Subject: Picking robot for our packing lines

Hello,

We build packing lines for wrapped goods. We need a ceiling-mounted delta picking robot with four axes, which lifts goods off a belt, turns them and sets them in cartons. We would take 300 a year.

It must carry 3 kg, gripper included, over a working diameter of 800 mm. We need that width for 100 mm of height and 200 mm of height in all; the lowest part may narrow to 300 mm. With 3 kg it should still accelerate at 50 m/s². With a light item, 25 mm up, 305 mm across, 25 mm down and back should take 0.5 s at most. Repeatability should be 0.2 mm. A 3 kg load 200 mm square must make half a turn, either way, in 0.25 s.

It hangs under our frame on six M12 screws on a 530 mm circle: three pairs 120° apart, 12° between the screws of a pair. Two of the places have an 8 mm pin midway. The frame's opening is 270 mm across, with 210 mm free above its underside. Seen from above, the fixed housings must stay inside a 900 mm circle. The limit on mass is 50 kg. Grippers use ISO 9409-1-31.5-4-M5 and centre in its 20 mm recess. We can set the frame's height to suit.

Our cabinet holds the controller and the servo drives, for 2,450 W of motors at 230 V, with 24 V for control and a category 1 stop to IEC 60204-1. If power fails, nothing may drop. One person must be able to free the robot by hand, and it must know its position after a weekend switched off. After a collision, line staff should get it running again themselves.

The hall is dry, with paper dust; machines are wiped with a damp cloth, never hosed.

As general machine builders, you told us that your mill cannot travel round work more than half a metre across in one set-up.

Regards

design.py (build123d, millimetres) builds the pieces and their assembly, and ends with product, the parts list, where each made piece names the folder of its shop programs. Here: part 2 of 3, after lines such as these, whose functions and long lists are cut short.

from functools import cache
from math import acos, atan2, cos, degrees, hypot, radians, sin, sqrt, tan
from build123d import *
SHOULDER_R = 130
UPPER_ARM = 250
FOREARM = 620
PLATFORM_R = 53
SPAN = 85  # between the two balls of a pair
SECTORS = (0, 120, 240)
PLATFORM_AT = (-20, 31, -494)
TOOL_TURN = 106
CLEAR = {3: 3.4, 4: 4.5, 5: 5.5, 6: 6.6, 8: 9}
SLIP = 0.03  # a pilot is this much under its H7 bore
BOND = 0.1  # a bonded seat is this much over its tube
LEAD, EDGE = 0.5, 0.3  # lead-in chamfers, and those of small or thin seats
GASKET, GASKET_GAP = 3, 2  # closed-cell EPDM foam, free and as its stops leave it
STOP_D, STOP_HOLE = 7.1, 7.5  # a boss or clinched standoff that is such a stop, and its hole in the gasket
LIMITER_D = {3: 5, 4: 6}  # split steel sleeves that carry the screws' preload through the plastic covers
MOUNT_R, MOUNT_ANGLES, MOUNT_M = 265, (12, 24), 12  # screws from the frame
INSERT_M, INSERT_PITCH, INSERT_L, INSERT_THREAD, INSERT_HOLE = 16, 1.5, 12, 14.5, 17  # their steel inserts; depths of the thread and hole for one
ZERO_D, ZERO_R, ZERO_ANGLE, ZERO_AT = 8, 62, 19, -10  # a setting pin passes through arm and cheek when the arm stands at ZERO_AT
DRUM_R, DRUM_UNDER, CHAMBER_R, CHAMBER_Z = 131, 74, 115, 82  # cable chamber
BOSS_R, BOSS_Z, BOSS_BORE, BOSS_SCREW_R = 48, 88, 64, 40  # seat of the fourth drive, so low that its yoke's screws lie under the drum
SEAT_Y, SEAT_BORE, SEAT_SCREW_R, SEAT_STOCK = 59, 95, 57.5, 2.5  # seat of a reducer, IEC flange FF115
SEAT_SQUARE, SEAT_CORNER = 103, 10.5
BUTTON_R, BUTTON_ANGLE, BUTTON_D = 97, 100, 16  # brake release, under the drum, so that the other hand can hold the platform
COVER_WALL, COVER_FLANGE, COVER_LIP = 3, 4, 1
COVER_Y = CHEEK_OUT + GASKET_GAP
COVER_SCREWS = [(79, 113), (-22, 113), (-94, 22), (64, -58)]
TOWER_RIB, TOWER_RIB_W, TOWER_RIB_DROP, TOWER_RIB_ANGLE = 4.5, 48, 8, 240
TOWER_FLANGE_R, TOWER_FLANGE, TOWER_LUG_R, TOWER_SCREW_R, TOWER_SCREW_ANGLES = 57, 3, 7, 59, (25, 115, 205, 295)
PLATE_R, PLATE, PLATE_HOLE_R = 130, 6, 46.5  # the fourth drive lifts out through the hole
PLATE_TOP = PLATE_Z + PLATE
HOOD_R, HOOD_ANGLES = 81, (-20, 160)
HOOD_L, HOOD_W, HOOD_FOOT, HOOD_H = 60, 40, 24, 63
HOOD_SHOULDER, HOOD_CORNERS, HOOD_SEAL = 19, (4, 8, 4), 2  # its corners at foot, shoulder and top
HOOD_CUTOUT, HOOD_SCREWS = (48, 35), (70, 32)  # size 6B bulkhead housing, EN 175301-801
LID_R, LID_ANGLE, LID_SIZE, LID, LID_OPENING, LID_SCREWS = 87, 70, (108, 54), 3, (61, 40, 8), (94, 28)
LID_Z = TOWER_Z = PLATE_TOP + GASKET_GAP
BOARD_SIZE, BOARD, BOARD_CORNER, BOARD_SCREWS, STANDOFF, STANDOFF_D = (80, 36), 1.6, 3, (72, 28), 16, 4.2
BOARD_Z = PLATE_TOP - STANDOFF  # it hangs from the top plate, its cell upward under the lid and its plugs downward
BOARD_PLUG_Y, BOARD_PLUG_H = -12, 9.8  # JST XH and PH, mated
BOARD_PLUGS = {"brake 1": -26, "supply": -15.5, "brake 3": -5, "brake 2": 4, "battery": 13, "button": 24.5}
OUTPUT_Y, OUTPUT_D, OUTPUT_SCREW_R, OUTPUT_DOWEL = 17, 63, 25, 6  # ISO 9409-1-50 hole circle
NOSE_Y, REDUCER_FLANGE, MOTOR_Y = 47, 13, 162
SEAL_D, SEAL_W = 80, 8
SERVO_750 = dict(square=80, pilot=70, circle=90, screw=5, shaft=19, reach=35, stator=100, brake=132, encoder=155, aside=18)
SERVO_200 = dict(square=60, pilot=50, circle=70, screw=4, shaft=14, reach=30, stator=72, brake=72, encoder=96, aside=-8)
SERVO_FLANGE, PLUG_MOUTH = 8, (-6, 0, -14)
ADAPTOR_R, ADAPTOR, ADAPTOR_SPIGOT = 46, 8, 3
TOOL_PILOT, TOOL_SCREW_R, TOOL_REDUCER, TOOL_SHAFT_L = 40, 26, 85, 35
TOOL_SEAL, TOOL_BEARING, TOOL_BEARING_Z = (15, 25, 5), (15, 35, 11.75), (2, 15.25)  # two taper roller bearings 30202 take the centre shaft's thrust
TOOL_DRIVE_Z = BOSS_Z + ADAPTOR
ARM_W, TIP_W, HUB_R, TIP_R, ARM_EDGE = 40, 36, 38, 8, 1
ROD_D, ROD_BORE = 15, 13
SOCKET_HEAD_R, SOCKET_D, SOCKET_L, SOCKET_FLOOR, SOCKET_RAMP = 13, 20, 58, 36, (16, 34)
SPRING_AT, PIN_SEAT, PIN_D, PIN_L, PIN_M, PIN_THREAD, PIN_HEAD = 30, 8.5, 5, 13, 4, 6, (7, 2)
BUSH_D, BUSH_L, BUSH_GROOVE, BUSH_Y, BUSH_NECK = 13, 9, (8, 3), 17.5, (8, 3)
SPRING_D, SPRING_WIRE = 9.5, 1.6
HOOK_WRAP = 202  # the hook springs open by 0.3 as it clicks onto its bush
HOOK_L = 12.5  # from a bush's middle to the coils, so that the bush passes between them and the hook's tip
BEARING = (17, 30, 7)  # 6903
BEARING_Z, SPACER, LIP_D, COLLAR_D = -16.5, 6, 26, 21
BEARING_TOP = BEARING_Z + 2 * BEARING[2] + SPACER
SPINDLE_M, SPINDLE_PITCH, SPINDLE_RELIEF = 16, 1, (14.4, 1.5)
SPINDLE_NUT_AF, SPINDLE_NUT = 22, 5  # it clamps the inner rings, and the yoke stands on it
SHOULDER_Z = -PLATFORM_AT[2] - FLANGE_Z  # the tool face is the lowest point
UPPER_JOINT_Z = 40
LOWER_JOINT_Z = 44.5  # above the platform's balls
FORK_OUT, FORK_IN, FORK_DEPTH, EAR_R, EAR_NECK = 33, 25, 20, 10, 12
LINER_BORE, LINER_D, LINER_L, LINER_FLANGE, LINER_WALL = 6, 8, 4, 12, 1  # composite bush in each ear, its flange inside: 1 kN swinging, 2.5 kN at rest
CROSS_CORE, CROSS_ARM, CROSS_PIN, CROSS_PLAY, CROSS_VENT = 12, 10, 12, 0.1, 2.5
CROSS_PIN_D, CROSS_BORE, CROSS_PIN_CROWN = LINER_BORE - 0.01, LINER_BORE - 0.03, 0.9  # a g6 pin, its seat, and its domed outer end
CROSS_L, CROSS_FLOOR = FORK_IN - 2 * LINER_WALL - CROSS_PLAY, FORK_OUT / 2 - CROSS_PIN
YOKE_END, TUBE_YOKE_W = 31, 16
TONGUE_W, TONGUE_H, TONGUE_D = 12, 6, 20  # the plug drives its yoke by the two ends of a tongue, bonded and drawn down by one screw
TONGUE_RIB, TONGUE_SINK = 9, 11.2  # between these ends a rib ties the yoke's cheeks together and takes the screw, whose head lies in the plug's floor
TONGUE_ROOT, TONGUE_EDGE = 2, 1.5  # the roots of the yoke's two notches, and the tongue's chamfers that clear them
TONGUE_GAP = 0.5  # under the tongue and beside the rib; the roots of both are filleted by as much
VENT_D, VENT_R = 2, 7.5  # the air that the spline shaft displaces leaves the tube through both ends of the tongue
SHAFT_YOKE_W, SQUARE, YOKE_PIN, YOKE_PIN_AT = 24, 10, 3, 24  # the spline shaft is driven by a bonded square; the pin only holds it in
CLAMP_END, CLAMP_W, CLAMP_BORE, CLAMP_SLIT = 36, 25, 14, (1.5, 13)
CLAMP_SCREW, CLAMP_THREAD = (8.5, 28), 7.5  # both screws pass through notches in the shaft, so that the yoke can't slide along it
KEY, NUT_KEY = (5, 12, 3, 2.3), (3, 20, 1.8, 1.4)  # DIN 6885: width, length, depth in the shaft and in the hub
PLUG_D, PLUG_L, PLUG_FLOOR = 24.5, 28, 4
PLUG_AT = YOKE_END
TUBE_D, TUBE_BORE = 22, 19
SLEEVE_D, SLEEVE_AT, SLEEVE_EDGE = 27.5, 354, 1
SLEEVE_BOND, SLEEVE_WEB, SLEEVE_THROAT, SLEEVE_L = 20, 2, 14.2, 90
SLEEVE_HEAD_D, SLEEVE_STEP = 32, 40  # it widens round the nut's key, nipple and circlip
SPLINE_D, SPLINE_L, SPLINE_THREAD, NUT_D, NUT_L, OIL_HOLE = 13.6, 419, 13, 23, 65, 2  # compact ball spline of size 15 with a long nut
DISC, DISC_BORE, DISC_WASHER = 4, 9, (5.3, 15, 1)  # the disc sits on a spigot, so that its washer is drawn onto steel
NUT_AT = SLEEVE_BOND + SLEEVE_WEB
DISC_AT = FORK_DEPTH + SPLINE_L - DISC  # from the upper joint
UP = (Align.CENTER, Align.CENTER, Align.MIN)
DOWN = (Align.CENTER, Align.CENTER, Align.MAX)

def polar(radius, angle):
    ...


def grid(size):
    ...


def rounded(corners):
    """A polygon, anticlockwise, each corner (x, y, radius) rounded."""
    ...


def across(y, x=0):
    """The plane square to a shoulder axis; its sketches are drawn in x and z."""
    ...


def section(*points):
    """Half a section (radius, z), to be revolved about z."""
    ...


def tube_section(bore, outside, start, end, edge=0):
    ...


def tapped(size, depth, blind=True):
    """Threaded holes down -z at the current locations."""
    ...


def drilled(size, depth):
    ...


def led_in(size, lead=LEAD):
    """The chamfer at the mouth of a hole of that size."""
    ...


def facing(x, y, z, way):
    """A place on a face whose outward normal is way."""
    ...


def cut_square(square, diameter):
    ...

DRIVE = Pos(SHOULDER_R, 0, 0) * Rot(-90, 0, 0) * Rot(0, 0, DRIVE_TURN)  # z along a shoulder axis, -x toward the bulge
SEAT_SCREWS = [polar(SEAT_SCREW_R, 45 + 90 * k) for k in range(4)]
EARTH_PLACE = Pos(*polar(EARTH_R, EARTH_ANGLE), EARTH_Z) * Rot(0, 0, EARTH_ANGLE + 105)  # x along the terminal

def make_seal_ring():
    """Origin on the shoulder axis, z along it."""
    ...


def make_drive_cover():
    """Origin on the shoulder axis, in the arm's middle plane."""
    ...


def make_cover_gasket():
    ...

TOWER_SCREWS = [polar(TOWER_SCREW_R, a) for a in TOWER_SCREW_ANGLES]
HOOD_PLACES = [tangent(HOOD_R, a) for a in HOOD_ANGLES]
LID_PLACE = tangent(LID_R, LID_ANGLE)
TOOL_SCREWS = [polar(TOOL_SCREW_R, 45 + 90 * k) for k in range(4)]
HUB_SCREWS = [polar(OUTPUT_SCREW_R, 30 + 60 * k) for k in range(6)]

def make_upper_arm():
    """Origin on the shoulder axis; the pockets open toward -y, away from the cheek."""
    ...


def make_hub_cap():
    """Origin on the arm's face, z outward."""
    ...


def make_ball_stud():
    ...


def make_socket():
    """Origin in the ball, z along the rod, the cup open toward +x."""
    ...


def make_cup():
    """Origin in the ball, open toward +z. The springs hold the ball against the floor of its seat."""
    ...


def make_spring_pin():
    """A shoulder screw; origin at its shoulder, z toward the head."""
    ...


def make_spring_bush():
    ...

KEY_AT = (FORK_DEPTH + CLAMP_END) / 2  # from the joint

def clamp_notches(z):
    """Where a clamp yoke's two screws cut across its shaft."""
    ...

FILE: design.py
# ================================================================ centre shaft
def ear_outline(width, end):
    """A yoke seen along its pins, in y and z."""
    with BuildSketch() as sketch:
        Circle(EAR_R)
        Rectangle(EAR_NECK, FORK_DEPTH + 4, align=(Align.CENTER, Align.MIN))
        with Locations((0, FORK_DEPTH + 2)):
            Rectangle(width, end - FORK_DEPTH - 2, align=(Align.CENTER, Align.MIN))
        fillet([v for v in sketch.vertices() if abs(abs(v.X) - EAR_NECK / 2) < 0.01 and v.Y < EAR_R], 4.5)
    with BuildSketch() as blended:
        add(sketch.sketch)
        flare = (width - EAR_NECK) / 2
        Polygon((-EAR_NECK / 2, FORK_DEPTH + 2 - 1.5 * flare), (EAR_NECK / 2, FORK_DEPTH + 2 - 1.5 * flare), (width / 2, FORK_DEPTH + 2), (-width / 2, FORK_DEPTH + 2), align=None)
        fillet([v for v in blended.vertices() if abs(abs(v.X) - EAR_NECK / 2) < 0.01 and abs(v.Y - FORK_DEPTH - 2 + 1.5 * flare) < 0.01], 4.5)
    return blended.sketch


def fork_outline(end, shoulder):
    """A yoke seen across its pins, in x and z."""
    out, inside, tip = FORK_OUT / 2, FORK_IN / 2, -EAR_R - 1
    half = [(inside - 2.5, FORK_DEPTH, 4.2), (inside, EAR_R + 1, 4.2), (inside, tip, 0), (out, tip, 0), *shoulder]
    return rounded(half + [(-x, z, r) for x, z, r in reversed(half)])


TUBE_YOKE_SHOULDER = [(FORK_OUT / 2, EAR_R + 1, 0), (FORK_OUT / 2 - 3.5, FORK_DEPTH + 5, 0), (8.5, YOKE_END, 0)]
SHAFT_YOKE_SHOULDER = [(FORK_OUT / 2, YOKE_END, 0)]
CLAMP_YOKE_SHOULDER = [(FORK_OUT / 2, CLAMP_END, 0)]


def yoke_blank(width, end, shoulder):
    with BuildPart() as yoke:
        extrude(across(0) * fork_outline(end, shoulder), width, both=True)
        extrude(Plane.YZ * ear_outline(width, end), FORK_OUT, both=True, mode=Mode.INTERSECT)
        with Locations(*[facing(side * FORK_IN / 2, 0, 0, (-side, 0, 0)) for side in (1, -1)]):
            drilled(LINER_D, (FORK_OUT - FORK_IN) / 2)
            led_in(LINER_D)
    return yoke.part


def make_shaft_yoke():
    """Its broad hub backs the upper bumper."""
    with BuildPart() as yoke:
        add(yoke_blank(SHAFT_YOKE_W, YOKE_END, SHAFT_YOKE_SHOULDER))
        with Locations((0, 0, YOKE_END)):
            Box(SQUARE, SQUARE, YOKE_END - FORK_DEPTH, align=DOWN, mode=Mode.SUBTRACT)
            led_in(SQUARE)
        with Locations(facing(0, SHAFT_YOKE_W / 2, YOKE_PIN_AT, (0, 1, 0))):
            drilled(YOKE_PIN, SHAFT_YOKE_W)
    return yoke.part


def tongue_notch():
    """The seat of one end of the plug's tongue, in x and z; its lead-in runs out past the yoke's end."""
    side = TONGUE_W / 2
    half = [(side, YOKE_END - TONGUE_H, TONGUE_ROOT), (side, YOKE_END - LEAD, TONGUE_GAP), (side + LEAD + TONGUE_H, YOKE_END + TONGUE_H, 0)]
    return rounded(half + [(-x, z, r) for x, z, r in reversed(half)])


def make_tube_yoke():
    with BuildPart() as notch:
        extrude(across(TONGUE_RIB / 2) * tongue_notch(), TUBE_YOKE_W / 2, dir=(0, 1, 0))
        fillet(notch.faces().sort_by(Axis.Y)[0].edges().sort_by(Axis.Z)[:-1], TONGUE_GAP)
    with BuildPart() as yoke:
        add(yoke_blank(TUBE_YOKE_W, YOKE_END, TUBE_YOKE_SHOULDER))
        with PolarLocations(0, 2):
            add(notch.part, mode=Mode.SUBTRACT)
        with Locations((0, 0, YOKE_END)):
            tapped(5, YOKE_END - FORK_DEPTH, blind=False)
    return yoke.part


def make_clamp_yoke():
    """Keyed toward +y, and slit; two screws draw it shut on its shaft."""
    with BuildPart() as yoke:
        add(yoke_blank(CLAMP_W, CLAMP_END, CLAMP_YOKE_SHOULDER))
        with Locations((0, 0, CLAMP_END)):
            drilled(CLAMP_BORE, CLAMP_END - FORK_DEPTH + 2)
            led_in(CLAMP_BORE)
            Box(KEY[0], CLAMP_BORE / 2 + KEY[3], CLAMP_END - FORK_DEPTH + 2, align=(Align.CENTER, Align.MIN, Align.MAX), mode=Mode.SUBTRACT)
            Box(FORK_OUT, *CLAMP_SLIT, align=DOWN, mode=Mode.SUBTRACT)
        with Locations(*[facing(side * CLAMP_SCREW[0], CLAMP_W / 2, CLAMP_SCREW[1], (0, 1, 0)) for side in (1, -1)]):
            drilled(CLEAR[5], CLAMP_W - CLAMP_THREAD)
            tapped(5, CLAMP_W, blind=False)
    return yoke.part


def make_cross():
    """Its ends run on the flanges of the bushes; each pin is pressed down to a floor, and the air leaves through the middle."""
    with BuildPart() as cross:
        Box(CROSS_CORE, CROSS_CORE, CROSS_CORE)
        for turn in ((0, 90, 0), (90, 0, 0)):
            Cylinder(CROSS_ARM / 2, CROSS_L, rotation=turn)
        chamfer([e for e in cross.edges().filter_by(GeomType.CIRCLE) if e.arc_center.length > CROSS_CORE / 2 + 1], EDGE)
        with Locations(*[Rot(0, 0, 90 * k) * facing(CROSS_L / 2, 0, 0, (1, 0, 0)) for k in range(4)]):
            drilled(CROSS_BORE, CROSS_L / 2 - CROSS_FLOOR - LEAD)
            drilled(CROSS_BORE - 0.17, CROSS_L / 2 - CROSS_FLOOR)
            led_in(CROSS_BORE, EDGE)
        for turn in ((0, 90, 0), (90, 0, 0)):
            Cylinder(CROSS_VENT / 2, CROSS_L, rotation=turn, mode=Mode.SUBTRACT)
    return cross.part


TONGUE_FOOT, TONGUE_FLANK, TONGUE_SLOT = PLUG_AT - TONGUE_H + TONGUE_GAP, (TONGUE_W - BOND) / 2, TONGUE_RIB + 2 * (TONGUE_GAP + BOND)
VENTS = [(0, side * VENT_R) for side in (1, -1)]


def plug_section():
    """Origin in the lower joint."""
    rim, bore, tongue, foot, top = PLUG_D / 2, (TUBE_D + BOND) / 2, TONGUE_D / 2, TONGUE_FOOT, PLUG_AT + PLUG_L
    return section((0, foot), (tongue - LEAD, foot), (tongue, foot + LEAD), (tongue, PLUG_AT), (rim - LEAD, PLUG_AT), (rim, PLUG_AT + LEAD),
                   (rim, top), (bore + EDGE, top), (bore, top - EDGE), (bore, PLUG_AT + PLUG_FLOOR), (0, PLUG_AT + PLUG_FLOOR))


def make_tube_plug():
    with BuildPart() as plug:
        revolve(plug_section(), Axis.Z)
        beside = [(TONGUE_FLANK - TONGUE_EDGE, TONGUE_FOOT, 0), (TONGUE_D, TONGUE_FOOT, 0), (TONGUE_D, PLUG_AT, 0), (TONGUE_FLANK, PLUG_AT, TONGUE_GAP), (TONGUE_FLANK, TONGUE_FOOT + TONGUE_EDGE, 0)]
        with BuildSketch(across(0)):
            add(rounded(beside))
            mirror(about=Plane.YZ)
        extrude(amount=TONGUE_D, both=True, mode=Mode.SUBTRACT)
        with BuildSketch(Plane.YZ), Locations((0, PLUG_AT)):
            RectangleRounded(TONGUE_SLOT, 2 * TONGUE_H, TONGUE_GAP, align=(Align.CENTER, Align.MAX))
        extrude(amount=TONGUE_D, both=True, mode=Mode.SUBTRACT)
        with Locations((0, 0, PLUG_AT + PLUG_FLOOR)):
            CounterSinkHole(CLEAR[5] / 2, TONGUE_SINK / 2, PLUG_FLOOR, 90)
            with Locations(*VENTS):
                drilled(VENT_D, PLUG_FLOOR + TONGUE_H)
    return plug.part


CLIP_AT = NUT_AT + NUT_L
CLIP, CLIP_GROOVE = 1.2, (24.1, 1.3)  # circlip DIN 472 23 x 1.2
KEY_RELIEF_AT, KEY_RELIEF = 42, (26.4, 2)  # the groove in which the keyway ends
NIPPLE_AT, NIPPLE_SEAT, NIPPLE_SPOT = NUT_AT + NUT_L / 2, SLEEVE_HEAD_D / 2 - 0.5, 7  # over the nut's oil hole


def sleeve_section():
    """Origin at its lower end."""
    rim, head, tube, web, nut = SLEEVE_D / 2, SLEEVE_HEAD_D / 2, (TUBE_D + BOND) / 2, SLEEVE_THROAT / 2, NUT_D / 2
    return section((tube + LEAD, 0), (rim - SLEEVE_EDGE, 0), (rim, SLEEVE_EDGE), (rim, SLEEVE_STEP), (head, SLEEVE_STEP + head - rim), (head, SLEEVE_L - LEAD), (head - LEAD, SLEEVE_L),
                   (nut + EDGE, SLEEVE_L), (nut, SLEEVE_L - EDGE), (nut, NUT_AT), (web, NUT_AT), (web, SLEEVE_BOND), (tube, SLEEVE_BOND), (tube, LEAD))


def make_slide_sleeve():
    """The spline nut is keyed and bonded into it."""
    with BuildPart() as sleeve:
        revolve(sleeve_section(), Axis.Z)
        for start, (size, width) in ((CLIP_AT, CLIP_GROOVE), (KEY_RELIEF_AT, KEY_RELIEF)):
            with Locations((0, 0, start)):
                Cylinder(size / 2, width, align=UP, mode=Mode.SUBTRACT)
        with Locations((0, 0, KEY_RELIEF_AT)):
            Box(NUT_KEY[0], NUT_D / 2 + NUT_KEY[3], SLEEVE_L - KEY_RELIEF_AT, align=(Align.CENTER, Align.MIN, Align.MIN), mode=Mode.SUBTRACT)
        with Locations(facing(0, -SLEEVE_HEAD_D / 2, NIPPLE_AT, (0, -1, 0))):
            drilled(NIPPLE_SPOT, SLEEVE_HEAD_D / 2 - NIPPLE_SEAT)
            tapped(4, SLEEVE_HEAD_D / 4, blind=False)
    return sleeve.part


def make_guide_disc():
    """It steadies the spline shaft's free end in the tube, and backs the lower bumper."""
    with BuildPart() as disc:
        revolve(tube_section(DISC_BORE, TUBE_BORE - 0.4, 0, DISC, LEAD), Axis.Z)
    return disc.part


# ================================================================ bought parts
SOCKET_KEY = {3: 2.5, 4: 3, 5: 4, 6: 5, 8: 6}


def screw(size, length, head, key):
    """A screw under the half section of its head; origin on the face that bears."""
    tip, top = 0.12 * size, max(z for _, z in head)
    with BuildPart() as part:
        revolve(section((0, -length), (size / 2 - tip, -length), (size / 2, tip - length), *head, (0, top)), Axis.Z)
        with BuildSketch(Plane.XY.offset(top)):
            RegularPolygon(key / 2, 6, major_radius=False)
        extrude(amount=-0.45 * size, mode=Mode.SUBTRACT)
    return part.part


def make_cap_screw(size, length):
    head = {4: 7, 5: 8.5, 6: 10, 8: 13}[size] / 2
    return screw(size, length, [(size / 2, 0), (head, 0), (head, 0.9 * size), (head - 0.1 * size, size)], SOCKET_KEY[size])


def make_button_screw(size, length):
    head, high = 0.95 * size, 0.55 * size
    return screw(size, length, [(size / 2, 0), (head, 0), (head, 0.15 * high), (0.9 * head, 0.42 * high), (0.68 * head, 0.78 * high), (0.44 * head, high)], {3: 2, 4: 2.5, 5: 3}[size])


def make_flanged_screw(size, length):
    """A button head with a collar, ISO 7380-2."""
    collar, head, rim, high = {3: 6.9, 4: 9.4}[size] / 2, 0.88 * size, 0.2 * size, 0.55 * size
    return screw(size, length, [(size / 2, 0), (collar, 0), (collar, rim), (head, rim), (0.75 * head, 0.76 * high), (0.47 * head, high)], {3: 2, 4: 2.5}[size])


def make_countersunk_screw(size, length):
    return screw(size, length, [(size / 2, -0.62 * size), (1.12 * size, 0)], {3: 2, 5: 3}[size])


def make_ring(bore, outside, width, edge=0):
    with BuildPart() as ring:
        revolve(tube_section(bore, outside, 0, width, edge), Axis.Z)
    return ring.part


def make_dowel(size, length):
    with BuildPart() as dowel:
        Cylinder(size / 2, length, align=UP)
        chamfer(dowel.edges().filter_by(GeomType.CIRCLE), 0.1 * size)
    return dowel.part


def make_cross_pin():
    radius = CROSS_PIN_D / 2
    with BuildPart() as pin:
        with BuildSketch(Plane.XZ):
            with BuildLine():
                crown = TangentArc((0, CROSS_PIN), (radius, CROSS_PIN - CROSS_PIN_CROWN), tangent=(1, 0))
                Polyline(crown @ 1, (radius, 0.6), (radius - 0.6, 0), (0, 0), crown @ 0)
            make_face()
        revolve(axis=Axis.Z)
    return pin.part


def make_roll_pin():
    """ISO 8752, as it sits in its hole."""
    with BuildPart() as pin:
        revolve(tube_section(YOKE_PIN - 1.2, YOKE_PIN, -SHAFT_YOKE_W, 0, 0.3), Axis.Z)
        Box(0.36, YOKE_PIN, SHAFT_YOKE_W, align=(Align.CENTER, Align.MAX, Align.MAX), mode=Mode.SUBTRACT)
    return pin.part


def make_key(size):
    with BuildPart() as key:
        with BuildSketch():
            SlotOverall(size[1], size[0])
        extrude(amount=size[0])
    return key.part


def make_cross_bush():
    """Origin under its flange, the body toward -z and the joint at -y. Its bore is drawn as an H7 seat leaves it."""
    bore, seat, end = (LINER_BORE + SLIP) / 2, LINER_D / 2, LINER_WALL - LINER_L
    with BuildPart() as bush:
        revolve(section((bore, end), (seat - 0.2, end), (seat, end + 0.6), (seat, 0), (LINER_FLANGE / 2, 0), (LINER_FLANGE / 2, LINER_WALL), (bore, LINER_WALL)), Axis.Z)
        fillet(bush.edges().filter_by(GeomType.CIRCLE).group_by(Axis.Z)[-1].sort_by(SortBy.RADIUS)[0], 0.9 * LINER_WALL)
        Box(0.15, LINER_FLANGE, 2 * LINER_L, align=(Align.CENTER, Align.MAX, Align.CENTER), mode=Mode.SUBTRACT)
    return bush.part


def make_zero_plug():
    """It seals a cheek's setting hole; origin under its head."""
    stem = ZERO_D / 2 + 0.05
    with BuildPart() as plug:
        revolve(section((0, -7), (stem - 0.7, -7), (stem, -6), (stem, 0), (stem + 1.5, 0), (stem + 1.5, 1), (stem + 1, 1.5), (0, 1.5)), Axis.Z)
    return plug.part


def make_circlip():
    with BuildPart() as clip:
        with BuildSketch():
            Circle(CLIP_GROOVE[0] / 2)
            with Locations((0, -0.5)):
                Circle(CLIP_GROOVE[0] / 2 - 2, mode=Mode.SUBTRACT)
            with Locations((4.2, -8.8), (-4.2, -8.8)):
                Circle(2.1)
                Circle(1, mode=Mode.SUBTRACT)
            Rectangle(4.6, CLIP_GROOVE[0], align=(Align.CENTER, Align.MAX), mode=Mode.SUBTRACT)
        extrude(amount=CLIP)
    return clip.part


def make_limiter(size, length):
    """A split compression limiter, as it sits in its hole; origin under the screw's head."""
    with BuildPart() as limiter:
        revolve(tube_section(CLEAR[size], LIMITER_D[size], -length, 0, 0.1), Axis.Z)
        Box(0.2, LIMITER_D[size], length, align=(Align.CENTER, Align.MAX, Align.MAX), mode=Mode.SUBTRACT)
    return limiter.part


def make_spindle_nut():
    """Its chamfers leave a face that bears on the inner ring alone."""
    face, out = COLLAR_D / 2, SPINDLE_NUT_AF / 2 + 1.5
    with BuildPart() as nut:
        with BuildSketch():
            RegularPolygon(SPINDLE_NUT_AF / 2, 6, major_radius=False)
        extrude(amount=SPINDLE_NUT)
        revolve(section((SPINDLE_M / 2, 0), (face, 0), (out, 1), (out, SPINDLE_NUT - 1), (face, SPINDLE_NUT), (SPINDLE_M / 2, SPINDLE_NUT)), Axis.Z, mode=Mode.INTERSECT)
    return nut.part


def make_rod_spring():
    """As stretched between two bushes, whose axes run along y through z = 0 and z = SPAN."""
    radius = (BUSH_GROOVE[0] + SPRING_WIRE) / 2 + 0.03
    start = ((SPRING_D - SPRING_WIRE) / 2 - 0.2, HOOK_L + 1)
    leave = degrees(atan2(start[1], start[0]) - acos(radius / hypot(*start)))
    with BuildPart() as hook:  # open toward -x
        with BuildLine(Plane.XZ) as wire:
            Line(start, polar(radius, leave))
            CenterArc((0, 0), radius, leave, -HOOK_WRAP)
        with BuildSketch(Plane(wire.line @ 0, z_dir=wire.line % 0)):
            Circle(SPRING_WIRE / 2)
        sweep()
    with BuildPart() as spring:
        revolve(tube_section(SPRING_D - 2 * SPRING_WIRE, SPRING_D, HOOK_L, SPAN - HOOK_L), Axis.Z)
        with Locations(Location(), Pos(0, 0, SPAN) * Rot(180, 0, 0)):
            add(hook.part)
    return spring.part


def make_shaft_seal():
    """DIN 3760 A; its lip is drawn as it sits on the reducer's output."""
    r, out, w = OUTPUT_D / 2, SEAL_D / 2, SEAL_W
    with BuildPart() as seal:
        revolve(section((r + 1.8, 0), (out - 0.6, 0), (out, 0.8), (out, w - 0.8), (out - 0.6, w), (out - 2.3, w), (out - 2.3, 2.2), (r + 2.8, 2.2), (r + 2.4, 4), (r + 3.2, 5.3), (r + 2.4, w - 0.4),
                        (r + 1.8, w - 0.4), (r, 5.8), (r + 1.6, 2.2)), Axis.Z)
    return seal.part


def make_buffer():
    with BuildPart() as buffer:
        Cylinder(10, 15, align=UP)
        fillet(buffer.edges().sort_by(Axis.Z)[-1], 2)
        Cylinder(3, 15, align=DOWN)
    return buffer.part


# Servo motors: origin on the flange, the body toward +z, the sockets on -x.
def servo_corners(frame):
    return [polar(frame["circle"] / 2, 45 + 90 * k) for k in range(4)]


def servo_outline(frame):
    with BuildSketch() as sketch:
        add(cut_square(frame["square"], frame["circle"] + 2.2 * frame["screw"]))
        for k in range(4):
            with Locations(Rot(0, 0, 45 + 90 * k) * Pos(frame["circle"] / 2 + 5, 0)):
                SlotCenterToCenter(10, 2.3 * frame["screw"], mode=Mode.SUBTRACT)
    return sketch.sketch


def servo_plugs(frame):
    """Where the power, brake and encoder plugs stand."""
    flat, aside = -frame["square"] / 2, frame["aside"]
    return (flat, aside, frame["stator"] - 20), (flat, 0, frame["brake"] - 16), (flat, -aside, frame["encoder"] - 12)


def make_servo_housing(frame):
    square, end = frame["square"], frame["stator"]
    with BuildPart() as housing:
        extrude(cut_square(square, frame["circle"] + 2.2 * frame["screw"]), SERVO_FLANGE)
        extrude(servo_outline(frame), end)
        Cylinder((frame["pilot"] - SLIP) / 2, 3, align=DOWN)
        seat, room = 0.55 * square / 2, 0.84 * square / 2
        revolve(section((0, -3), (frame["shaft"] / 2 + 1, -3), (frame["shaft"] / 2 + 1, 1), (seat, 1), (seat, 13), (room, 13), (room, end - 13), (seat, end - 13), (seat, end), (0, end)), Axis.Z, mode=Mode.SUBTRACT)
        with Locations(*[(x, y, SERVO_FLANGE) for x, y in servo_corners(frame)]):
            drilled(CLEAR[frame["screw"]], SERVO_FLANGE)
    return housing.part


def make_servo_stator(frame):
    with BuildPart() as stator:
        revolve(tube_section(0.5 * frame["square"] + 1, 0.84 * frame["square"], 16, frame["stator"] - 16), Axis.Z)
    return stator.part


def make_servo_bearing(frame):
    return make_ring(frame["shaft"] + 1.06, 0.55 * frame["square"], 12, 0.5)


def make_servo_rotor(frame):
    shaft, core, end = frame["shaft"] / 2, 0.25 * frame["square"], frame["stator"]
    with BuildPart() as rotor:
        revolve(section((0, -frame["reach"]), (shaft - 1, -frame["reach"]), (shaft, 1 - frame["reach"]), (shaft, 0), (shaft + 0.5, 0), (shaft + 0.5, 13), (shaft + 3, 13), (shaft + 3, 19), (core, 19),
                        (core, end - 19), (shaft + 3, end - 19), (shaft + 3, end - 13), (shaft + 0.5, end - 13), (shaft + 0.5, frame["brake"] - 1), (4, frame["brake"] - 1), (4, frame["brake"] + 12), (0, frame["brake"] + 12)), Axis.Z)
        with Locations((shaft, 0, -frame["reach"] / 2 - 2)):
            Box(4, 5, frame["reach"] - 12)  # its key
    return rotor.part


def make_servo_brake(frame):
    with BuildPart() as brake:
        extrude(Pos(0, 0, frame["stator"]) * servo_outline(frame), frame["brake"] - frame["stator"])
        with Locations((0, 0, frame["brake"])):
            drilled(frame["shaft"] + 2, frame["brake"] - frame["stator"])
    return brake.part


def make_servo_encoder(frame):
    high = frame["encoder"] - frame["brake"]
    with BuildPart() as encoder:
        with BuildSketch(Plane.XY.offset(frame["brake"])):
            Circle(0.38 * frame["square"])
            Rectangle(frame["square"] / 2, frame["square"] - 28, align=(Align.MAX, Align.CENTER))
        extrude(amount=high)
        with Locations((0, 0, frame["brake"] + 13)):
            drilled(9, 13)
    return encoder.part


def make_motor_plug():
    """A keyed, angled plug; its cable leaves toward -z."""
    with BuildPart() as plug:
        Box(11, 13, 18, align=(Align.MAX, Align.CENTER, Align.CENTER))
        fillet(plug.edges().filter_by(Axis.Z).group_by(Axis.X)[0], 2.5)
        with Locations(PLUG_MOUTH):
            Cylinder(4.5, 5, align=UP)
    return plug.part


HUB_GRIP = 5  # of a clamping hub's screw


def hub_screw_place(frame, end):
    """The seat of the screw that draws a reducer's clamping hub shut."""
    return facing(-frame["shaft"] / 2 - frame["screw"], HUB_GRIP + CLAMP_SLIT[0] / 2, end - 11, (0, 1, 0))


def motor_adaptor(frame, end):
    """How a reducer takes its motor: pilot bore, threads, room for the clamping hub and a hole to reach its screw."""
    with Locations((0, 0, end)):
        drilled(frame["pilot"], 4)
        drilled(frame["shaft"] + 5.8 * frame["screw"], 19)
        with Locations(*servo_corners(frame)):
            drilled(frame["screw"], 12)
    with Locations(hub_screw_place(frame, end)):
        Cylinder(frame["screw"], frame["square"], align=UP, mode=Mode.SUBTRACT)


def reducer_input(frame, end, sun, start):
    """Sun gear and slit clamping hub, keyed to the motor's shaft."""
    bore, size, foot = frame["shaft"] / 2, frame["screw"], end - frame["reach"] - 3
    hub, collar = bore + 8, bore + 2.6 * size
    with BuildPart() as shaft:
        revolve(section((0, start), (sun, start), (sun, foot), (hub, foot), (hub, end - 17), (collar, end - 17), (collar, end - 5), (bore, end - 5), (bore, foot + 2), (0, foot + 2)), Axis.Z)
        with Locations((bore, 0, end)):
            Box(4.6, 5, frame["reach"] - 2, align=DOWN, mode=Mode.SUBTRACT)
        with Locations((0, 0, end)):
            Box(collar, CLAMP_SLIT[0], frame["reach"] - 4, align=(Align.MAX, Align.CENTER, Align.MAX), mode=Mode.SUBTRACT)
        with Locations(hub_screw_place(frame, end)):
            Cylinder(0.95 * size, collar, align=UP, mode=Mode.SUBTRACT)
            drilled(CLEAR[size], HUB_GRIP)
            drilled(size, 2 * collar)
    return shaft.part


def make_reducer_housing():
    nose, top = (SEAT_BORE - SLIP) / 2, SEAT_Y + REDUCER_FLANGE
    with BuildPart() as housing:
        revolve(section((0, NOSE_Y), (nose - 1, NOSE_Y), (nose, NOSE_Y + 1), (nose, SEAT_Y), (45, SEAT_Y), (45, MOTOR_Y - 25), (0, MOTOR_Y - 25)), Axis.Z)
        with BuildSketch(Plane.XY.offset(SEAT_Y)):
            RectangleRounded(100, 100, SEAT_CORNER)
        extrude(amount=REDUCER_FLANGE)
        extrude(Pos(0, 0, MOTOR_Y - 25) * cut_square(SERVO_750["square"], 101), 25)
        revolve(section((0, NOSE_Y), (40, NOSE_Y), (40, 84), (35.5, 84), (35.5, 122), (17.53, 122), (17.53, MOTOR_Y), (0, MOTOR_Y)), Axis.Z, mode=Mode.SUBTRACT)
        motor_adaptor(SERVO_750, MOTOR_Y)
        with Locations(*[(x, y, top) for x, y in SEAT_SCREWS]):
            drilled(CLEAR[8], REDUCER_FLANGE)
    return housing.part


def make_reducer_output():
    """Output flange, carrier and planets; x points along the arm."""
    flange = (OUTPUT_D - 0.02) / 2
    with BuildPart() as output:
        revolve(section((0, OUTPUT_Y + 6), (15.75, OUTPUT_Y + 6), (15.75, OUTPUT_Y), (flange - 1, OUTPUT_Y), (flange, OUTPUT_Y + 1), (flange, 50), (27.5, 50), (27.5, 84), (33, 84), (33, 92), (0, 92)), Axis.Z)
        with Locations((0, 0, 92)):
            with PolarLocations(22, 3):
                Cylinder(13, 28, align=UP)
        with Locations(*[facing(x, y, OUTPUT_Y, (0, 0, -1)) for x, y in HUB_SCREWS]):
            drilled(6, 15)
        with Locations(facing(OUTPUT_SCREW_R, 0, OUTPUT_Y, (0, 0, -1))):
            drilled(OUTPUT_DOWEL, 8)
    return output.part


# Fourth reducer: origin on its front face, the shaft toward -z.
TOOL_GEARS_Z = TOOL_BEARING_Z[1] + TOOL_BEARING[2]


def make_tool_reducer_housing():
    seal, seat, back = TOOL_SEAL[1] / 2, TOOL_BEARING[1] / 2, TOOL_GEARS_Z + 24
    with BuildPart() as housing:
        Cylinder(30, TOOL_REDUCER - 24, align=UP)
        Cylinder((TOOL_PILOT - SLIP) / 2, 3, align=DOWN)
        extrude(Pos(0, 0, TOOL_REDUCER - 24) * cut_square(SERVO_200["square"], 79), 24)
        revolve(section((0, -3), (seal, -3), (seal, TOOL_BEARING_Z[0]), (seat, TOOL_BEARING_Z[0]), (seat, TOOL_GEARS_Z), (23.5, TOOL_GEARS_Z), (23.5, back), (15.03, back),
                        (15.03, TOOL_REDUCER), (0, TOOL_REDUCER)), Axis.Z, mode=Mode.SUBTRACT)
        motor_adaptor(SERVO_200, TOOL_REDUCER)
        with Locations(*[facing(x, y, 0, (0, 0, -1)) for x, y in TOOL_SCREWS]):
            drilled(5, 10)
    return housing.part


def make_tool_reducer_seal():
    return make_ring(TOOL_SEAL[0] - 1.1, TOOL_SEAL[1] + 0.2, TOOL_SEAL[2], EDGE)

def make_tool_reducer_output():
    shaft, journal, gears = (CLAMP_BORE - 0.02) / 2, TOOL_BEARING[0] / 2, TOOL_GEARS_Z
    with BuildPart() as output:
        revolve(section((0, -TOOL_SHAFT_L), (shaft - 0.8, -TOOL_SHAFT_L), (shaft, 0.8 - TOOL_SHAFT_L), (shaft, -3.5), (journal, -3.5), (journal, gears), (9.5, gears), (9.5, gears + 1),
                        (21, gears + 1), (21, gears + 7), (0, gears + 7)), Axis.Z)
        with Locations((0, 0, gears + 7)):
            with PolarLocations(13, 3):
                Cylinder(10, 15, align=UP)
        with BuildSketch(Plane((0, CLAMP_BORE / 2 - KEY[2], UPPER_JOINT_Z + KEY_AT - TOOL_DRIVE_Z), x_dir=(0, 0, 1), z_dir=(0, 1, 0))):
            SlotOverall(KEY[1], KEY[0])
        extrude(amount=KEY[0], mode=Mode.SUBTRACT)
        clamp_notches(UPPER_JOINT_Z + CLAMP_SCREW[1] - TOOL_DRIVE_Z)
    return output.part


def make_spline_shaft():
    """Origin in the upper joint; it comes with its square, its cross hole and its tapped spigot."""
    with BuildPart() as shaft:
        extrude(Pos(0, 0, FORK_DEPTH) * cut_square(SQUARE - BOND / 2, SPLINE_D - 0.02), YOKE_END - FORK_DEPTH)
        chamfer(shaft.faces().sort_by(Axis.Z)[0].edges(), EDGE)
        with BuildSketch(Plane.XY.offset(YOKE_END)):
            Circle(SPLINE_D / 2 - 0.01)
            with Locations((SPLINE_D / 2 + 0.1, 0), (-SPLINE_D / 2 - 0.1, 0)):
                Circle(1.05, mode=Mode.SUBTRACT)
        extrude(amount=DISC_AT - YOKE_END)
        with Locations((0, 0, DISC_AT + DISC)):
            Cylinder(DISC_BORE / 2 - SLIP, DISC, align=DOWN)
            drilled(5, SPLINE_THREAD)
        with Locations(facing(0, SPLINE_D / 2, YOKE_PIN_AT, (0, 1, 0))):
            drilled(YOKE_PIN, SPLINE_D)
    return shaft.part


NUT_KEYWAY = Plane((0, NUT_D / 2 - NUT_KEY[2], NUT_L / 2), x_dir=(0, 0, 1), z_dir=(0, 1, 0))


def make_spline_nut():
    with BuildPart() as nut:
        with BuildSketch():
            Circle((NUT_D - BOND / 2) / 2)
            Circle(SPLINE_D / 2 + 0.03, mode=Mode.SUBTRACT)
            with Locations((SPLINE_D / 2 + 0.1, 0), (-SPLINE_D / 2 - 0.1, 0)):
                Circle(1)
        extrude(amount=NUT_L)
        with BuildSketch(NUT_KEYWAY):
            SlotOverall(NUT_KEY[1], NUT_KEY[0])
        extrude(amount=NUT_KEY[0], mode=Mode.SUBTRACT)
        with Locations(facing(0, -NUT_D / 2, NUT_L / 2, (0, -1, 0))):
            drilled(OIL_HOLE, NUT_D / 2)
    return nut.part


# Heavy-duty connector: origin on the top plate.
LEVER_PIVOT, LEVER_PIN, LEVER_GRIP = (13, 14), (20, HOOD_FOOT + 8), (42.5, 15)
GLAND_AF, GLAND_H, GLAND_M = 33, 23, 25


def make_connector_housing():
    with BuildPart() as housing:
        with BuildSketch():
            RectangleRounded(80, HOOD_W + 1, 4)
        extrude(amount=4)
        with BuildSketch():
            RectangleRounded(HOOD_L - 2, HOOD_W - 2, 4)
        extrude(amount=HOOD_FOOT - HOOD_SEAL)
        with Locations(*[(side * LEVER_PIVOT[0], 0, LEVER_PIVOT[1]) for side in (1, -1)]):
            Cylinder(3, HOOD_W + 8, rotation=(90, 0, 0))
        with Locations(*[facing(a * LEVER_PIVOT[0], b * (HOOD_W / 2 + 3.1), LEVER_PIVOT[1], (0, b, 0)) for a, b in grid((2, 2))]):
            Cylinder(5.5, 0.9, align=UP)  # the rivets' washers and domed heads
            with Locations((0, 0, -1)):
                Sphere(2.9)
        Box(*HOOD_CUTOUT, HOOD_FOOT, align=UP, mode=Mode.SUBTRACT)
        with Locations(*[(x, y, 4) for x, y in grid(HOOD_SCREWS)]):
            drilled(CLEAR[4], 4)
    return housing.part


def make_connector_insert():
    with BuildPart() as insert:
        with Locations((0, 0, 6)):
            Box(*HOOD_CUTOUT, HOOD_FOOT - 6, align=UP)
        with Locations((0, 0, 2)):
            Box(HOOD_CUTOUT[0] - 4, HOOD_CUTOUT[1] - 4, HOOD_FOOT + 14, align=UP)
    return insert.part


def make_connector_seal():
    with BuildPart() as seal:
        with BuildSketch():
            RectangleRounded(HOOD_L - 3, HOOD_W - 2, 3)
            Rectangle(*HOOD_CUTOUT, mode=Mode.SUBTRACT)
        extrude(amount=HOOD_SEAL)
    return seal.part


def hood_body(wall=0):
    rows = zip((HOOD_L, HOOD_L, HOOD_W), (0, HOOD_SHOULDER, HOOD_H - 2 * wall), HOOD_CORNERS)
    with BuildPart() as body:
        for length, z, corner in rows:
            with BuildSketch(Plane.XY.offset(z)):
                RectangleRounded(length - 2 * wall, HOOD_W - 2 * wall, corner - wall)
        loft(ruled=True)
    return body.part


def make_connector_hood():
    with BuildPart() as hood:
        add(hood_body())
        fillet(hood.faces().sort_by(Axis.Z)[-1].edges(), 2.5)
        with Locations(*[(side * LEVER_PIN[0], 0, LEVER_PIN[1] - HOOD_FOOT) for side in (1, -1)]):
            Cylinder(2.5, HOOD_W + 8, rotation=(90, 0, 0))
        add(hood_body(3), mode=Mode.SUBTRACT)
        with Locations((0, 0, HOOD_H)):
            drilled(GLAND_M, 8)
    return hood.part


def make_connector_lever():
    with BuildPart() as lever:
        with BuildSketch(across(0)):
            Polygon((12, 9), (30, 11), (LEVER_GRIP[0], 12), (LEVER_GRIP[0], 18), (32, 20), (27, 30), (23, 36), (18, 35), (23, 23), (12, 19), align=None)
            with Locations(LEVER_PIVOT):
                Circle(6.5)
                Circle(3, mode=Mode.SUBTRACT)
            with Locations(LEVER_PIN):
                Circle(5)
                Circle(2.5, mode=Mode.SUBTRACT)
        extrude(amount=HOOD_W / 2 + 3, both=True)
        Box(2 * HOOD_L, HOOD_W + 2, HOOD_H, align=UP, mode=Mode.SUBTRACT)
        with Locations((LEVER_GRIP[0], 0, LEVER_GRIP[1])):
            Cylinder(3.5, HOOD_W + 6, rotation=(90, 0, 0))
            with Locations(*[(x, 0, z) for x, z in (polar(3.3, angle) for angle in (-45, 0, 45, 90))]):
                Cylinder(0.7, HOOD_W - 6, rotation=(90, 0, 0))  # the grip's ribs
    return lever.part


def make_gland():
    with BuildPart() as gland:
        for start, high in ((0, 7), (12.5, GLAND_H - 12.5)):
            with BuildSketch(Plane.XY.offset(start)):
                RegularPolygon(GLAND_AF / 2, 6, major_radius=False)
            extrude(amount=high)
        Cylinder(GLAND_AF / 2 - 1.5, GLAND_H, align=UP)
        revolve(section((GLAND_AF / 2 - 4, GLAND_H), (GLAND_AF / 2 - 0.5, GLAND_H - 1.5), (GLAND_AF / 2 + 3, GLAND_H - 5), (GLAND_AF, GLAND_H - 5), (GLAND_AF, GLAND_H)), Axis.Z, mode=Mode.SUBTRACT)
        Cylinder(GLAND_M / 2, 7, align=DOWN)
        Cylinder(8, 2 * GLAND_H, mode=Mode.SUBTRACT)
    return gland.part


PANEL_PUSH_BUTTON_BARREL = 16  # barrel thread, major diameter
PANEL_PUSH_BUTTON_HEAD = 18  # head diameter
PANEL_PUSH_BUTTON_HEAD_H = 2  # head height
PANEL_PUSH_BUTTON_BUTTON = 12  # button diameter
PANEL_PUSH_BUTTON_RAISE = 0.3  # how far the button stands above the head
PANEL_PUSH_BUTTON_TRAVEL = 2.5  # button travel
PANEL_PUSH_BUTTON_THREAD_L = 15  # threaded length behind the panel's front
PANEL_PUSH_BUTTON_DEPTH = 26  # depth behind the panel's front, without the tabs
PANEL_PUSH_BUTTON_TABS = [[-4.0, 0], [0, 0], [4.0, 0]]  # tabs' places, x and y
PANEL_PUSH_BUTTON_TAB_L = 7  # tab length
PANEL_PUSH_BUTTON_NUT = 18  # nut across flats
PANEL_PUSH_BUTTON_PANEL = 2  # panel thickness for which the nut is drawn
PANEL_PUSH_BUTTON_RING = []  # diameter of the light ring, on lit sizes


def make_panel_push_button_body():
    with BuildPart() as body:
        with Locations((0, 0, PANEL_PUSH_BUTTON_HEAD_H / 2)):
            Cylinder(PANEL_PUSH_BUTTON_HEAD / 2, PANEL_PUSH_BUTTON_HEAD_H)
        chamfer(body.edges().sort_by(Axis.Z)[-1], 0.8)
        with Locations((0, 0, -PANEL_PUSH_BUTTON_THREAD_L / 2)):
            Cylinder(PANEL_PUSH_BUTTON_BARREL / 2, PANEL_PUSH_BUTTON_THREAD_L)
        with Locations((0, 0, -PANEL_PUSH_BUTTON_DEPTH / 2)):
            Cylinder(PANEL_PUSH_BUTTON_BARREL / 2 - 1, PANEL_PUSH_BUTTON_DEPTH)  # plastic switch block
        with Locations(*[(x, y, -PANEL_PUSH_BUTTON_DEPTH - PANEL_PUSH_BUTTON_TAB_L / 2) for x, y in PANEL_PUSH_BUTTON_TABS]):
            Box(0.5, 2.2 if PANEL_PUSH_BUTTON_BARREL < 14 else 2.8, PANEL_PUSH_BUTTON_TAB_L)
        with Locations(*[Location((x, y, -PANEL_PUSH_BUTTON_DEPTH - PANEL_PUSH_BUTTON_TAB_L + 2), (0, 90, 0)) for x, y in PANEL_PUSH_BUTTON_TABS]):
            Cylinder(0.6, 1, mode=Mode.SUBTRACT)
        for ring in PANEL_PUSH_BUTTON_RING:  # light ring round the button
            with Locations((0, 0, PANEL_PUSH_BUTTON_HEAD_H)):
                Cylinder(ring / 2, 0.5, mode=Mode.SUBTRACT)
        with Locations((0, 0, PANEL_PUSH_BUTTON_HEAD_H - 2.6 - PANEL_PUSH_BUTTON_TRAVEL)):
            Cylinder(PANEL_PUSH_BUTTON_BUTTON / 2 + 0.1, 9, align=(Align.CENTER, Align.CENTER, Align.MIN), mode=Mode.SUBTRACT)
    return body.part


def make_panel_push_button_button():
    with BuildPart() as button:
        with Locations((0, 0, PANEL_PUSH_BUTTON_HEAD_H - 2.5)):
            Cylinder(PANEL_PUSH_BUTTON_BUTTON / 2, 2.5 + PANEL_PUSH_BUTTON_RAISE, align=(Align.CENTER, Align.CENTER, Align.MIN))
        fillet(button.edges().sort_by(Axis.Z)[-1], 0.25)
    return button.part


def make_panel_push_button_nut():
    with BuildPart() as nut:
        with BuildSketch(Plane.XY.offset(-PANEL_PUSH_BUTTON_PANEL)):
            RegularPolygon(PANEL_PUSH_BUTTON_NUT / 2, 6, major_radius=False)
            Circle(PANEL_PUSH_BUTTON_BARREL / 2 + 0.04, mode=Mode.SUBTRACT)
        extrude(amount=-3)
    return nut.part


def make_board_standoff():
    """Origin on its head."""
    with BuildPart() as standoff:
        revolve(tube_section(3, STANDOFF_D + 0.02, 0, STANDOFF), Axis.Z)
    return standoff.part


SPRING_WASHER_OD = 7.6  # outer diameter, greatest
SPRING_WASHER_S = 0.9  # thickness, pressed flat
SPRING_WASHER_B = 1.5  # width of the section


def make_spring_washer_washer():
    with BuildPart() as washer:
        Cylinder(SPRING_WASHER_OD / 2, SPRING_WASHER_S, align=UP)
        Cylinder(SPRING_WASHER_OD / 2 - SPRING_WASHER_B, 3 * SPRING_WASHER_S, mode=Mode.SUBTRACT)
        with Locations(Location((SPRING_WASHER_OD / 2, 0, SPRING_WASHER_S / 2), (30, 0, 0))):  # the slanting split
            Box(SPRING_WASHER_OD / 2, 0.12 * SPRING_WASHER_B + 0.1, 4 * SPRING_WASHER_S, mode=Mode.SUBTRACT)
    return washer.part


RING_TERMINAL_HOLE = 4.3  # hole in the ring
RING_TERMINAL_B = 8.5  # ring's outer diameter
RING_TERMINAL_T = 0.8  # ring thickness
RING_TERMINAL_F = 7.8  # from the stud's axis to the sleeve
RING_TERMINAL_H = 10.5  # sleeve length
RING_TERMINAL_BARREL = 4.0  # barrel's outer diameter; its bore is BARREL - 2 T
RING_TERMINAL_BARRELL = 4.8  # barrel length
RING_TERMINAL_SLEEVE = 4.9  # sleeve diameter before crimping


def make_ring_terminal_terminal():
    with BuildPart() as terminal:
        with BuildSketch():
            Circle(RING_TERMINAL_B / 2)
            with Locations((RING_TERMINAL_F / 2 - 0.1, 0)):
                Rectangle(RING_TERMINAL_F - 0.2, 0.85 * RING_TERMINAL_BARREL)  # the neck, which runs into the barrel
            Circle(RING_TERMINAL_HOLE / 2, mode=Mode.SUBTRACT)
        extrude(amount=RING_TERMINAL_T)
        with BuildSketch(Plane.YZ.offset(RING_TERMINAL_F - 0.8)):
            with Locations((0, RING_TERMINAL_BARREL / 2)):
                Circle(RING_TERMINAL_BARREL / 2)
                Circle(RING_TERMINAL_BARREL / 2 - RING_TERMINAL_T, mode=Mode.SUBTRACT)
        extrude(amount=RING_TERMINAL_BARRELL)
    return terminal.part


def make_ring_terminal_sleeve():
    with BuildPart() as sleeve:
        with BuildSketch(Plane.YZ.offset(RING_TERMINAL_F)):
            with Locations((0, RING_TERMINAL_BARREL / 2)):
                Circle(RING_TERMINAL_SLEEVE / 2)
                Circle(RING_TERMINAL_BARREL / 2 + 0.03, mode=Mode.SUBTRACT)
        extrude(amount=RING_TERMINAL_H)
        fillet(sleeve.edges().filter_by(GeomType.CIRCLE).group_by(Axis.X)[-1].sort_by(SortBy.RADIUS)[-1], 0.2)
    return sleeve.part


NIPPLE_M, NIPPLE_THREAD, NIPPLE_AF, NIPPLE_HEX = 4, 3.5, 4.5, 2


def make_grease_nipple():
    """Origin under its hexagon."""
    thread = NIPPLE_M / 2
    with BuildPart() as nipple:
        revolve(section((0, -NIPPLE_THREAD), (thread - 0.4, -NIPPLE_THREAD), (thread, 0.4 - NIPPLE_THREAD), (thread, NIPPLE_HEX), (1.5, 3.3), (2, 4.3), (2, 5), (1.1, 6.5), (0, 6.5)), Axis.Z)
        with BuildSketch():
            RegularPolygon(NIPPLE_AF / 2, 6, major_radius=False)
        extrude(amount=NIPPLE_HEX)
        Cylinder(0.75, 2 * NIPPLE_THREAD, mode=Mode.SUBTRACT)
    return nipple.part


def arm_angle(sector, platform=PLATFORM_AT):
    """How far below level the arm of that sector stands, with the platform at that place."""
    x, y, z = (Rot(0, 0, -sector) * Pos(*platform)).position
    x += PLATFORM_R - SHOULDER_R
    reach = hypot(x, z)
    return -degrees(atan2(z, x) + acos((UPPER_ARM**2 + reach**2 + y**2 - FOREARM**2) / (2 * UPPER_ARM * reach)))


def way(place, direction=(0, 0, 1)):
    return (place * Pos(*direction)).position - place.position


def at(place, *point):
    return list((place * Pos(*point)).position)


# ================================================================ harness, in the coordinates of the base
POWER_Z, BRAKE_Z, SIGNAL_Z, UPPER_Z = 87, 94, 101, 111  # the layers in the chamber
POWER_HOOD, SIGNAL_HOOD = HOOD_ANGLES


def spot(radius, angle, z):
    return Vector(*polar(radius, angle), z)


def lane(radius, start, end, z):
    """Corners of a run round the chamber."""
    count = round(abs(end - start) / 30 + 0.4)
    step = (end - start) / count
    return [spot(radius / cos(radians(step / 2)), start + step * (k + 0.5), z) for k in range(count)]


def from_hood(hood, radius, aside, z):
    """From a contact of a connector's insert down to a layer."""
    return [(Rot(0, 0, hood) * Pos(radius, aside, high)).position for high in (PLATE_TOP + 2, z)]


def from_board(plug, z):
    mouth = BOARD_Z - BOARD - BOARD_PLUG_H
    return [(LID_PLACE * Pos(BOARD_PLUGS[plug], -BOARD_PLUG_Y, high)).position for high in (mouth, z)]


def from_button(side):
    """One of its two wires, in a loop that lets the top plate be lifted."""
    tab, tall = BUTTON_R + 4 * side, DRUM_UNDER + PANEL_PUSH_BUTTON_DEPTH + PANEL_PUSH_BUTTON_TAB_L - 1
    low = BRAKE_Z + 1.5 * side
    loop = [spot(tab, BUTTON_ANGLE, z) for z in (tall, 119)] + [spot(BUTTON_R + 2 * side, 135, z) for z in (119, low)] + [spot(84 + 2 * side, 110, low)]
    return loop + [point + Vector(*polar(3.75 * side, LID_ANGLE + 90)) for point in from_board("button", low)[::-1]]


def to_motor(sector, plug, x, z):
    """Out of the chamber, through the cheek and along the drive to one of its plugs."""
    turn = Rot(0, 0, sector)
    flat, aside, along = Vector(servo_plugs(SERVO_750)[plug]) + Vector(PLUG_MOUTH)
    leave = turn * Pos(x, 100 + 15 * plug, z)
    return [leave.position] + [(turn * DRIVE * Pos(flat, aside, y)).position for y in (185 + 20 * plug, MOTOR_Y + along)]


def from_tool_motor(plug):
    """Down the tower's rib and through the top plate."""
    flat, aside, along = Vector(servo_plugs(SERVO_200)[plug]) + Vector(PLUG_MOUTH)
    corners = ((-flat, TOOL_DRIVE_Z + TOOL_REDUCER + along), (-flat, 203), (ADAPTOR_R, 158), (ADAPTOR_R, UPPER_Z))
    return [(Rot(0, 0, TOWER_RIB_ANGLE) * Pos(radius, -aside, z)).position for radius, z in corners]


def harness():
    """Each cable: its diameter, its sheath and the corners of its way."""
    earth = EARTH_PLACE * Pos(0, 0, RING_TERMINAL_BARREL / 2)
    motor, brake, encoder = (6, "orange plastic"), (3, "grey plastic"), (5, "green plastic")
    return [
        (*motor, from_hood(POWER_HOOD, 90, 0, POWER_Z) + to_motor(0, 0, 85, POWER_Z)),
        (*motor, from_hood(POWER_HOOD, 76, 0, POWER_Z) + lane(76, 10, 120, POWER_Z) + to_motor(120, 0, 76, POWER_Z)),
        (*motor, from_hood(POWER_HOOD, 68, 0, POWER_Z) + lane(66, 15, 240, POWER_Z) + to_motor(240, 0, 66, POWER_Z)),
        (5, motor[1], from_tool_motor(0) + [spot(84, 282, UPPER_Z)] + from_hood(POWER_HOOD, 76, -14, UPPER_Z)[::-1]),
        (3, "yellow plastic", [(earth * Pos(x, 0, 0)).position for x in (RING_TERMINAL_F + 3, 45)] + lane(104, 260, 320, UPPER_Z) + from_hood(POWER_HOOD, 90, -14, UPPER_Z)[::-1]),
        (*brake, from_hood(POWER_HOOD, 83, 15, BRAKE_Z) + lane(80, 10, 40, BRAKE_Z) + from_board("supply", BRAKE_Z)[::-1]),
        (*brake, from_board("brake 1", BRAKE_Z) + to_motor(0, 1, 78, BRAKE_Z)),
        (*brake, from_board("brake 2", BRAKE_Z) + lane(62, 90, 120, BRAKE_Z) + to_motor(120, 1, 62, BRAKE_Z)),
        (*brake, from_board("brake 3", BRAKE_Z) + lane(55, 90, 150, BRAKE_Z) + lane(72, 180, 240, BRAKE_Z) + to_motor(240, 1, 72, BRAKE_Z)),
        *[(1.6, "red plastic", from_button(side)) for side in (1, -1)],
        (3, "black plastic", from_board("battery", BRAKE_Z) + [spot(70, 105, BRAKE_Z), spot(74, 125, SIGNAL_Z)] + from_hood(SIGNAL_HOOD, 76, -16, SIGNAL_Z)[::-1]),
        (*encoder, from_hood(SIGNAL_HOOD, 70, -4, SIGNAL_Z) + lane(57, 190, 360, SIGNAL_Z) + to_motor(0, 2, 57, SIGNAL_Z)),
        (*encoder, from_hood(SIGNAL_HOOD, 92, -4, SIGNAL_Z) + to_motor(120, 2, 73, SIGNAL_Z)),
        (*encoder, from_hood(SIGNAL_HOOD, 81, -4, SIGNAL_Z) + lane(80, 180, 240, SIGNAL_Z) + to_motor(240, 2, 80, SIGNAL_Z)),
        (*encoder, from_tool_motor(2) + [spot(90, 206, UPPER_Z)] + from_hood(SIGNAL_HOOD, 90, 16, UPPER_Z)[::-1]),
    ]


def bent(corners):
    """Points and headings of a cable that rounds each corner as widely as its runs allow."""
    runs = [b - a for a, b in zip(corners, corners[1:])]
    room = [runs[0].length] + [run.length / 2 for run in runs[1:-1]] + [runs[-1].length]
    points = [(corners[0], runs[0].normalized())]
    for k, corner in enumerate(corners[1:-1]):
        cut, before, after = min(room[k:k + 2]), runs[k].normalized(), runs[k + 1].normalized()
        half = radians(before.get_angle(after)) / 2
        crown = [(corner + (after - before).normalized() * cut * tan(half / 2), (before + after).normalized())] if half > 0.4 else []
        points += [(corner - before * cut, before), *crown, (corner + after * cut, after)]
    points.append((corners[-1], runs[-1].normalized()))
    return [point for point, following in zip(points, points[1:]) if (following[0] - point[0]).length > 2] + points[-1:]


if __name__ == "__main__":
    top = Pos(0, 0, SHOULDER_Z)
    flip = Rot(180, 0, 0)
    sectors = [top * Rot(0, 0, s) for s in SECTORS]
    shoulders = [s * Pos(SHOULDER_R, 0, 0) for s in sectors]
    drives = [s * DRIVE for s in sectors]
    motors = [d * Pos(0, 0, MOTOR_Y) for d in drives]
    angles = [arm_angle(s) for s in SECTORS]
    arms = [s * Rot(0, a, 0) for s, a in zip(shoulders, angles)]
    outputs = [a * Rot(-90, 0, 0) for a in arms]
    hubs = [a * across(-ARM_W / 2).location for a in arms]
    platform = top * Pos(*PLATFORM_AT)
    bars = [platform * Rot(0, 0, s) * Pos(PLATFORM_R, 0, 0) for s in SECTORS]
    elbows = [a * Pos(UPPER_ARM, 0, 0) for a in arms]

    # Two rods a sector; each socket opens toward the other rod of its pair.
    upper_balls, lower_balls = ([p * facing(0, side * SPAN / 2, 0, (0, -side, 0)) for p in ends for side in (1, -1)] for ends in (elbows, bars))
    sockets = []
    for upper, lower in zip(upper_balls, lower_balls):
        down = (lower.position - upper.position).normalized()
        inward = way(upper) - down * way(upper).dot(down)
        sockets += [Plane(upper.position, x_dir=inward, z_dir=down).location, Plane(lower.position, x_dir=inward, z_dir=-down).location]
    pins = [s * facing(0, 0, SPRING_AT, (0, side, 0)) for s in sockets for side in (1, -1)]
    bushes = [p * Pos(0, 0, BUSH_Y) for p in pins]
    spring_ends = [(8 * k + j, 8 * k + 4 + (j ^ 1)) for k in range(3) for j in range(4)]  # the two bushes of each spring
    springs = []
    for a, b in spring_ends:  # the hooks open toward the balls
        span, along = (bushes[b].position - bushes[a].position).normalized(), way(sockets[a // 2])
        springs.append(Plane(bushes[a].position, x_dir=along - span * along.dot(span), z_dir=span).location)

    # The centre shaft: its two yokes lie in one plane, so that the tool turns evenly.
    upper_joint, lower_joint = (top * Pos(0, 0, UPPER_JOINT_Z)).position, (platform * Pos(0, 0, LOWER_JOINT_Z)).position
    rise = (upper_joint - lower_joint).normalized()
    shaft_length = (upper_joint - lower_joint).length
    clamp_pins = Vector(*polar(1, TOOL_TURN))
    shaft_pins = rise.cross(clamp_pins).normalized()
    clamp_yokes = [Plane(upper_joint, x_dir=-clamp_pins, z_dir=(0, 0, 1)).location, Plane(lower_joint, x_dir=clamp_pins, z_dir=(0, 0, -1)).location]
    shaft_yoke, tube_yoke = Plane(upper_joint, x_dir=shaft_pins, z_dir=-rise).location, Plane(lower_joint, x_dir=shaft_pins, z_dir=rise).location
    crosses = [Plane(joint, x_dir=clamp_pins, z_dir=clamp_pins.cross(shaft_pins)).location for joint in (upper_joint, lower_joint)]
    trunnions = [c * Rot(0, 0, 90 * k) * Plane.YZ.offset(FORK_IN / 2).location for c in crosses for k in range(4)]
    sleeve = tube_yoke * Pos(0, 0, SLEEVE_AT)
    nut = sleeve * Pos(0, 0, NUT_AT)
    disc = shaft_yoke * Pos(0, 0, DISC_AT)
    spindle = platform * Rot(0, 0, TOOL_TURN)
    adaptor = top * Pos(0, 0, BOSS_Z) * Rot(0, 0, TOWER_RIB_ANGLE - 180)
    tool_drive = adaptor * Pos(0, 0, ADAPTOR)
    tool_motor = tool_drive * Pos(0, 0, TOOL_REDUCER)
    tool_output = top * Pos(0, 0, TOOL_DRIVE_Z) * Rot(0, 0, TOOL_TURN + 180)

    plate_top = top * Pos(0, 0, PLATE_TOP)
    connectors = [plate_top * p for p in HOOD_PLACES]
    lid = top * Pos(0, 0, LID_Z) * LID_PLACE
    board = top * Pos(0, 0, BOARD_Z) * LID_PLACE * flip
    button = top * Rot(0, 0, BUTTON_ANGLE) * Pos(BUTTON_R, 0, DRUM_UNDER) * flip
    earth = top * EARTH_PLACE
    cover_screws = [s * facing(x, COVER_Y + COVER_FLANGE, z, (0, 1, 0)) for s in shoulders for x, z in COVER_SCREWS]
    tower_screws = [top * Pos(x, y, TOWER_Z + TOWER_FLANGE) for x, y in TOWER_SCREWS]
    squeeze = (GASKET_GAP - GASKET) / 2

    seal_ring, seal, buffer = make_seal_ring(), make_shaft_seal(), make_buffer()
    reducer_housing, reducer_output, reducer_bearing = make_reducer_housing(), make_reducer_output(), make_ring(55.06, 80, 16, 0.8)
    reducer_shaft = reducer_input(SERVO_750, MOTOR_Y, 8.5, 93)
    motor_housing, motor_stator, motor_rotor = make_servo_housing(SERVO_750), make_servo_stator(SERVO_750), make_servo_rotor(SERVO_750)
    motor_bearing, motor_brake, motor_encoder, plug = make_servo_bearing(SERVO_750), make_servo_brake(SERVO_750), make_servo_encoder(SERVO_750), make_motor_plug()
    tool_motor_bearing, tool_reducer_bearing = make_servo_bearing(SERVO_200), make_ring(TOOL_BEARING[0] + 2 * SLIP, *TOOL_BEARING[1:], EDGE)
    cover, cover_gasket, arm, hub_cap = make_drive_cover(), make_cover_gasket(), make_upper_arm(), make_hub_cap()
    stud, socket, cup, pin, bush, spring = make_ball_stud(), make_socket(), make_cup(), make_spring_pin(), make_spring_bush(), make_rod_spring()
    rod = make_ring(ROD_BORE, ROD_D, FOREARM - 2 * SOCKET_FLOOR)
    clamp_yoke, cross, cross_bush, cross_pin, key = make_clamp_yoke(), make_cross(), make_cross_bush(), make_cross_pin(), make_key(KEY)
    mount_insert, zero_plug, hood_seal = make_ring(MOUNT_M, INSERT_M, INSERT_L, LEAD), make_zero_plug(), make_connector_seal()
    spindle_inner, spindle_outer = make_ring(BEARING[0], 21.2, BEARING[2]), make_ring(21.3, BEARING[1], BEARING[2], 0.3)
    bearings = [platform * Pos(0, 0, z) for z in (BEARING_Z, BEARING_TOP - BEARING[2])]
    hub_dowel, standoff = make_dowel(OUTPUT_DOWEL, 16), make_board_standoff()
    stop, cover_limiter, tower_limiter = make_ring(4, STOP_D + 0.02, PLATE + GASKET_GAP), make_limiter(3, COVER_FLANGE + GASKET_GAP), make_limiter(4, TOWER_FLANGE)
    housing, insert, hood, lever, gland = make_connector_housing(), make_connector_insert(), make_connector_hood(), make_connector_lever(), make_gland()
    m8x25, m6x30, m5x16, m5x20, m5x25, m4x16, m4x12 = (make_cap_screw(*size) for size in ((8, 25), (6, 30), (5, 16), (5, 20), (5, 25), (4, 16), (4, 12)))
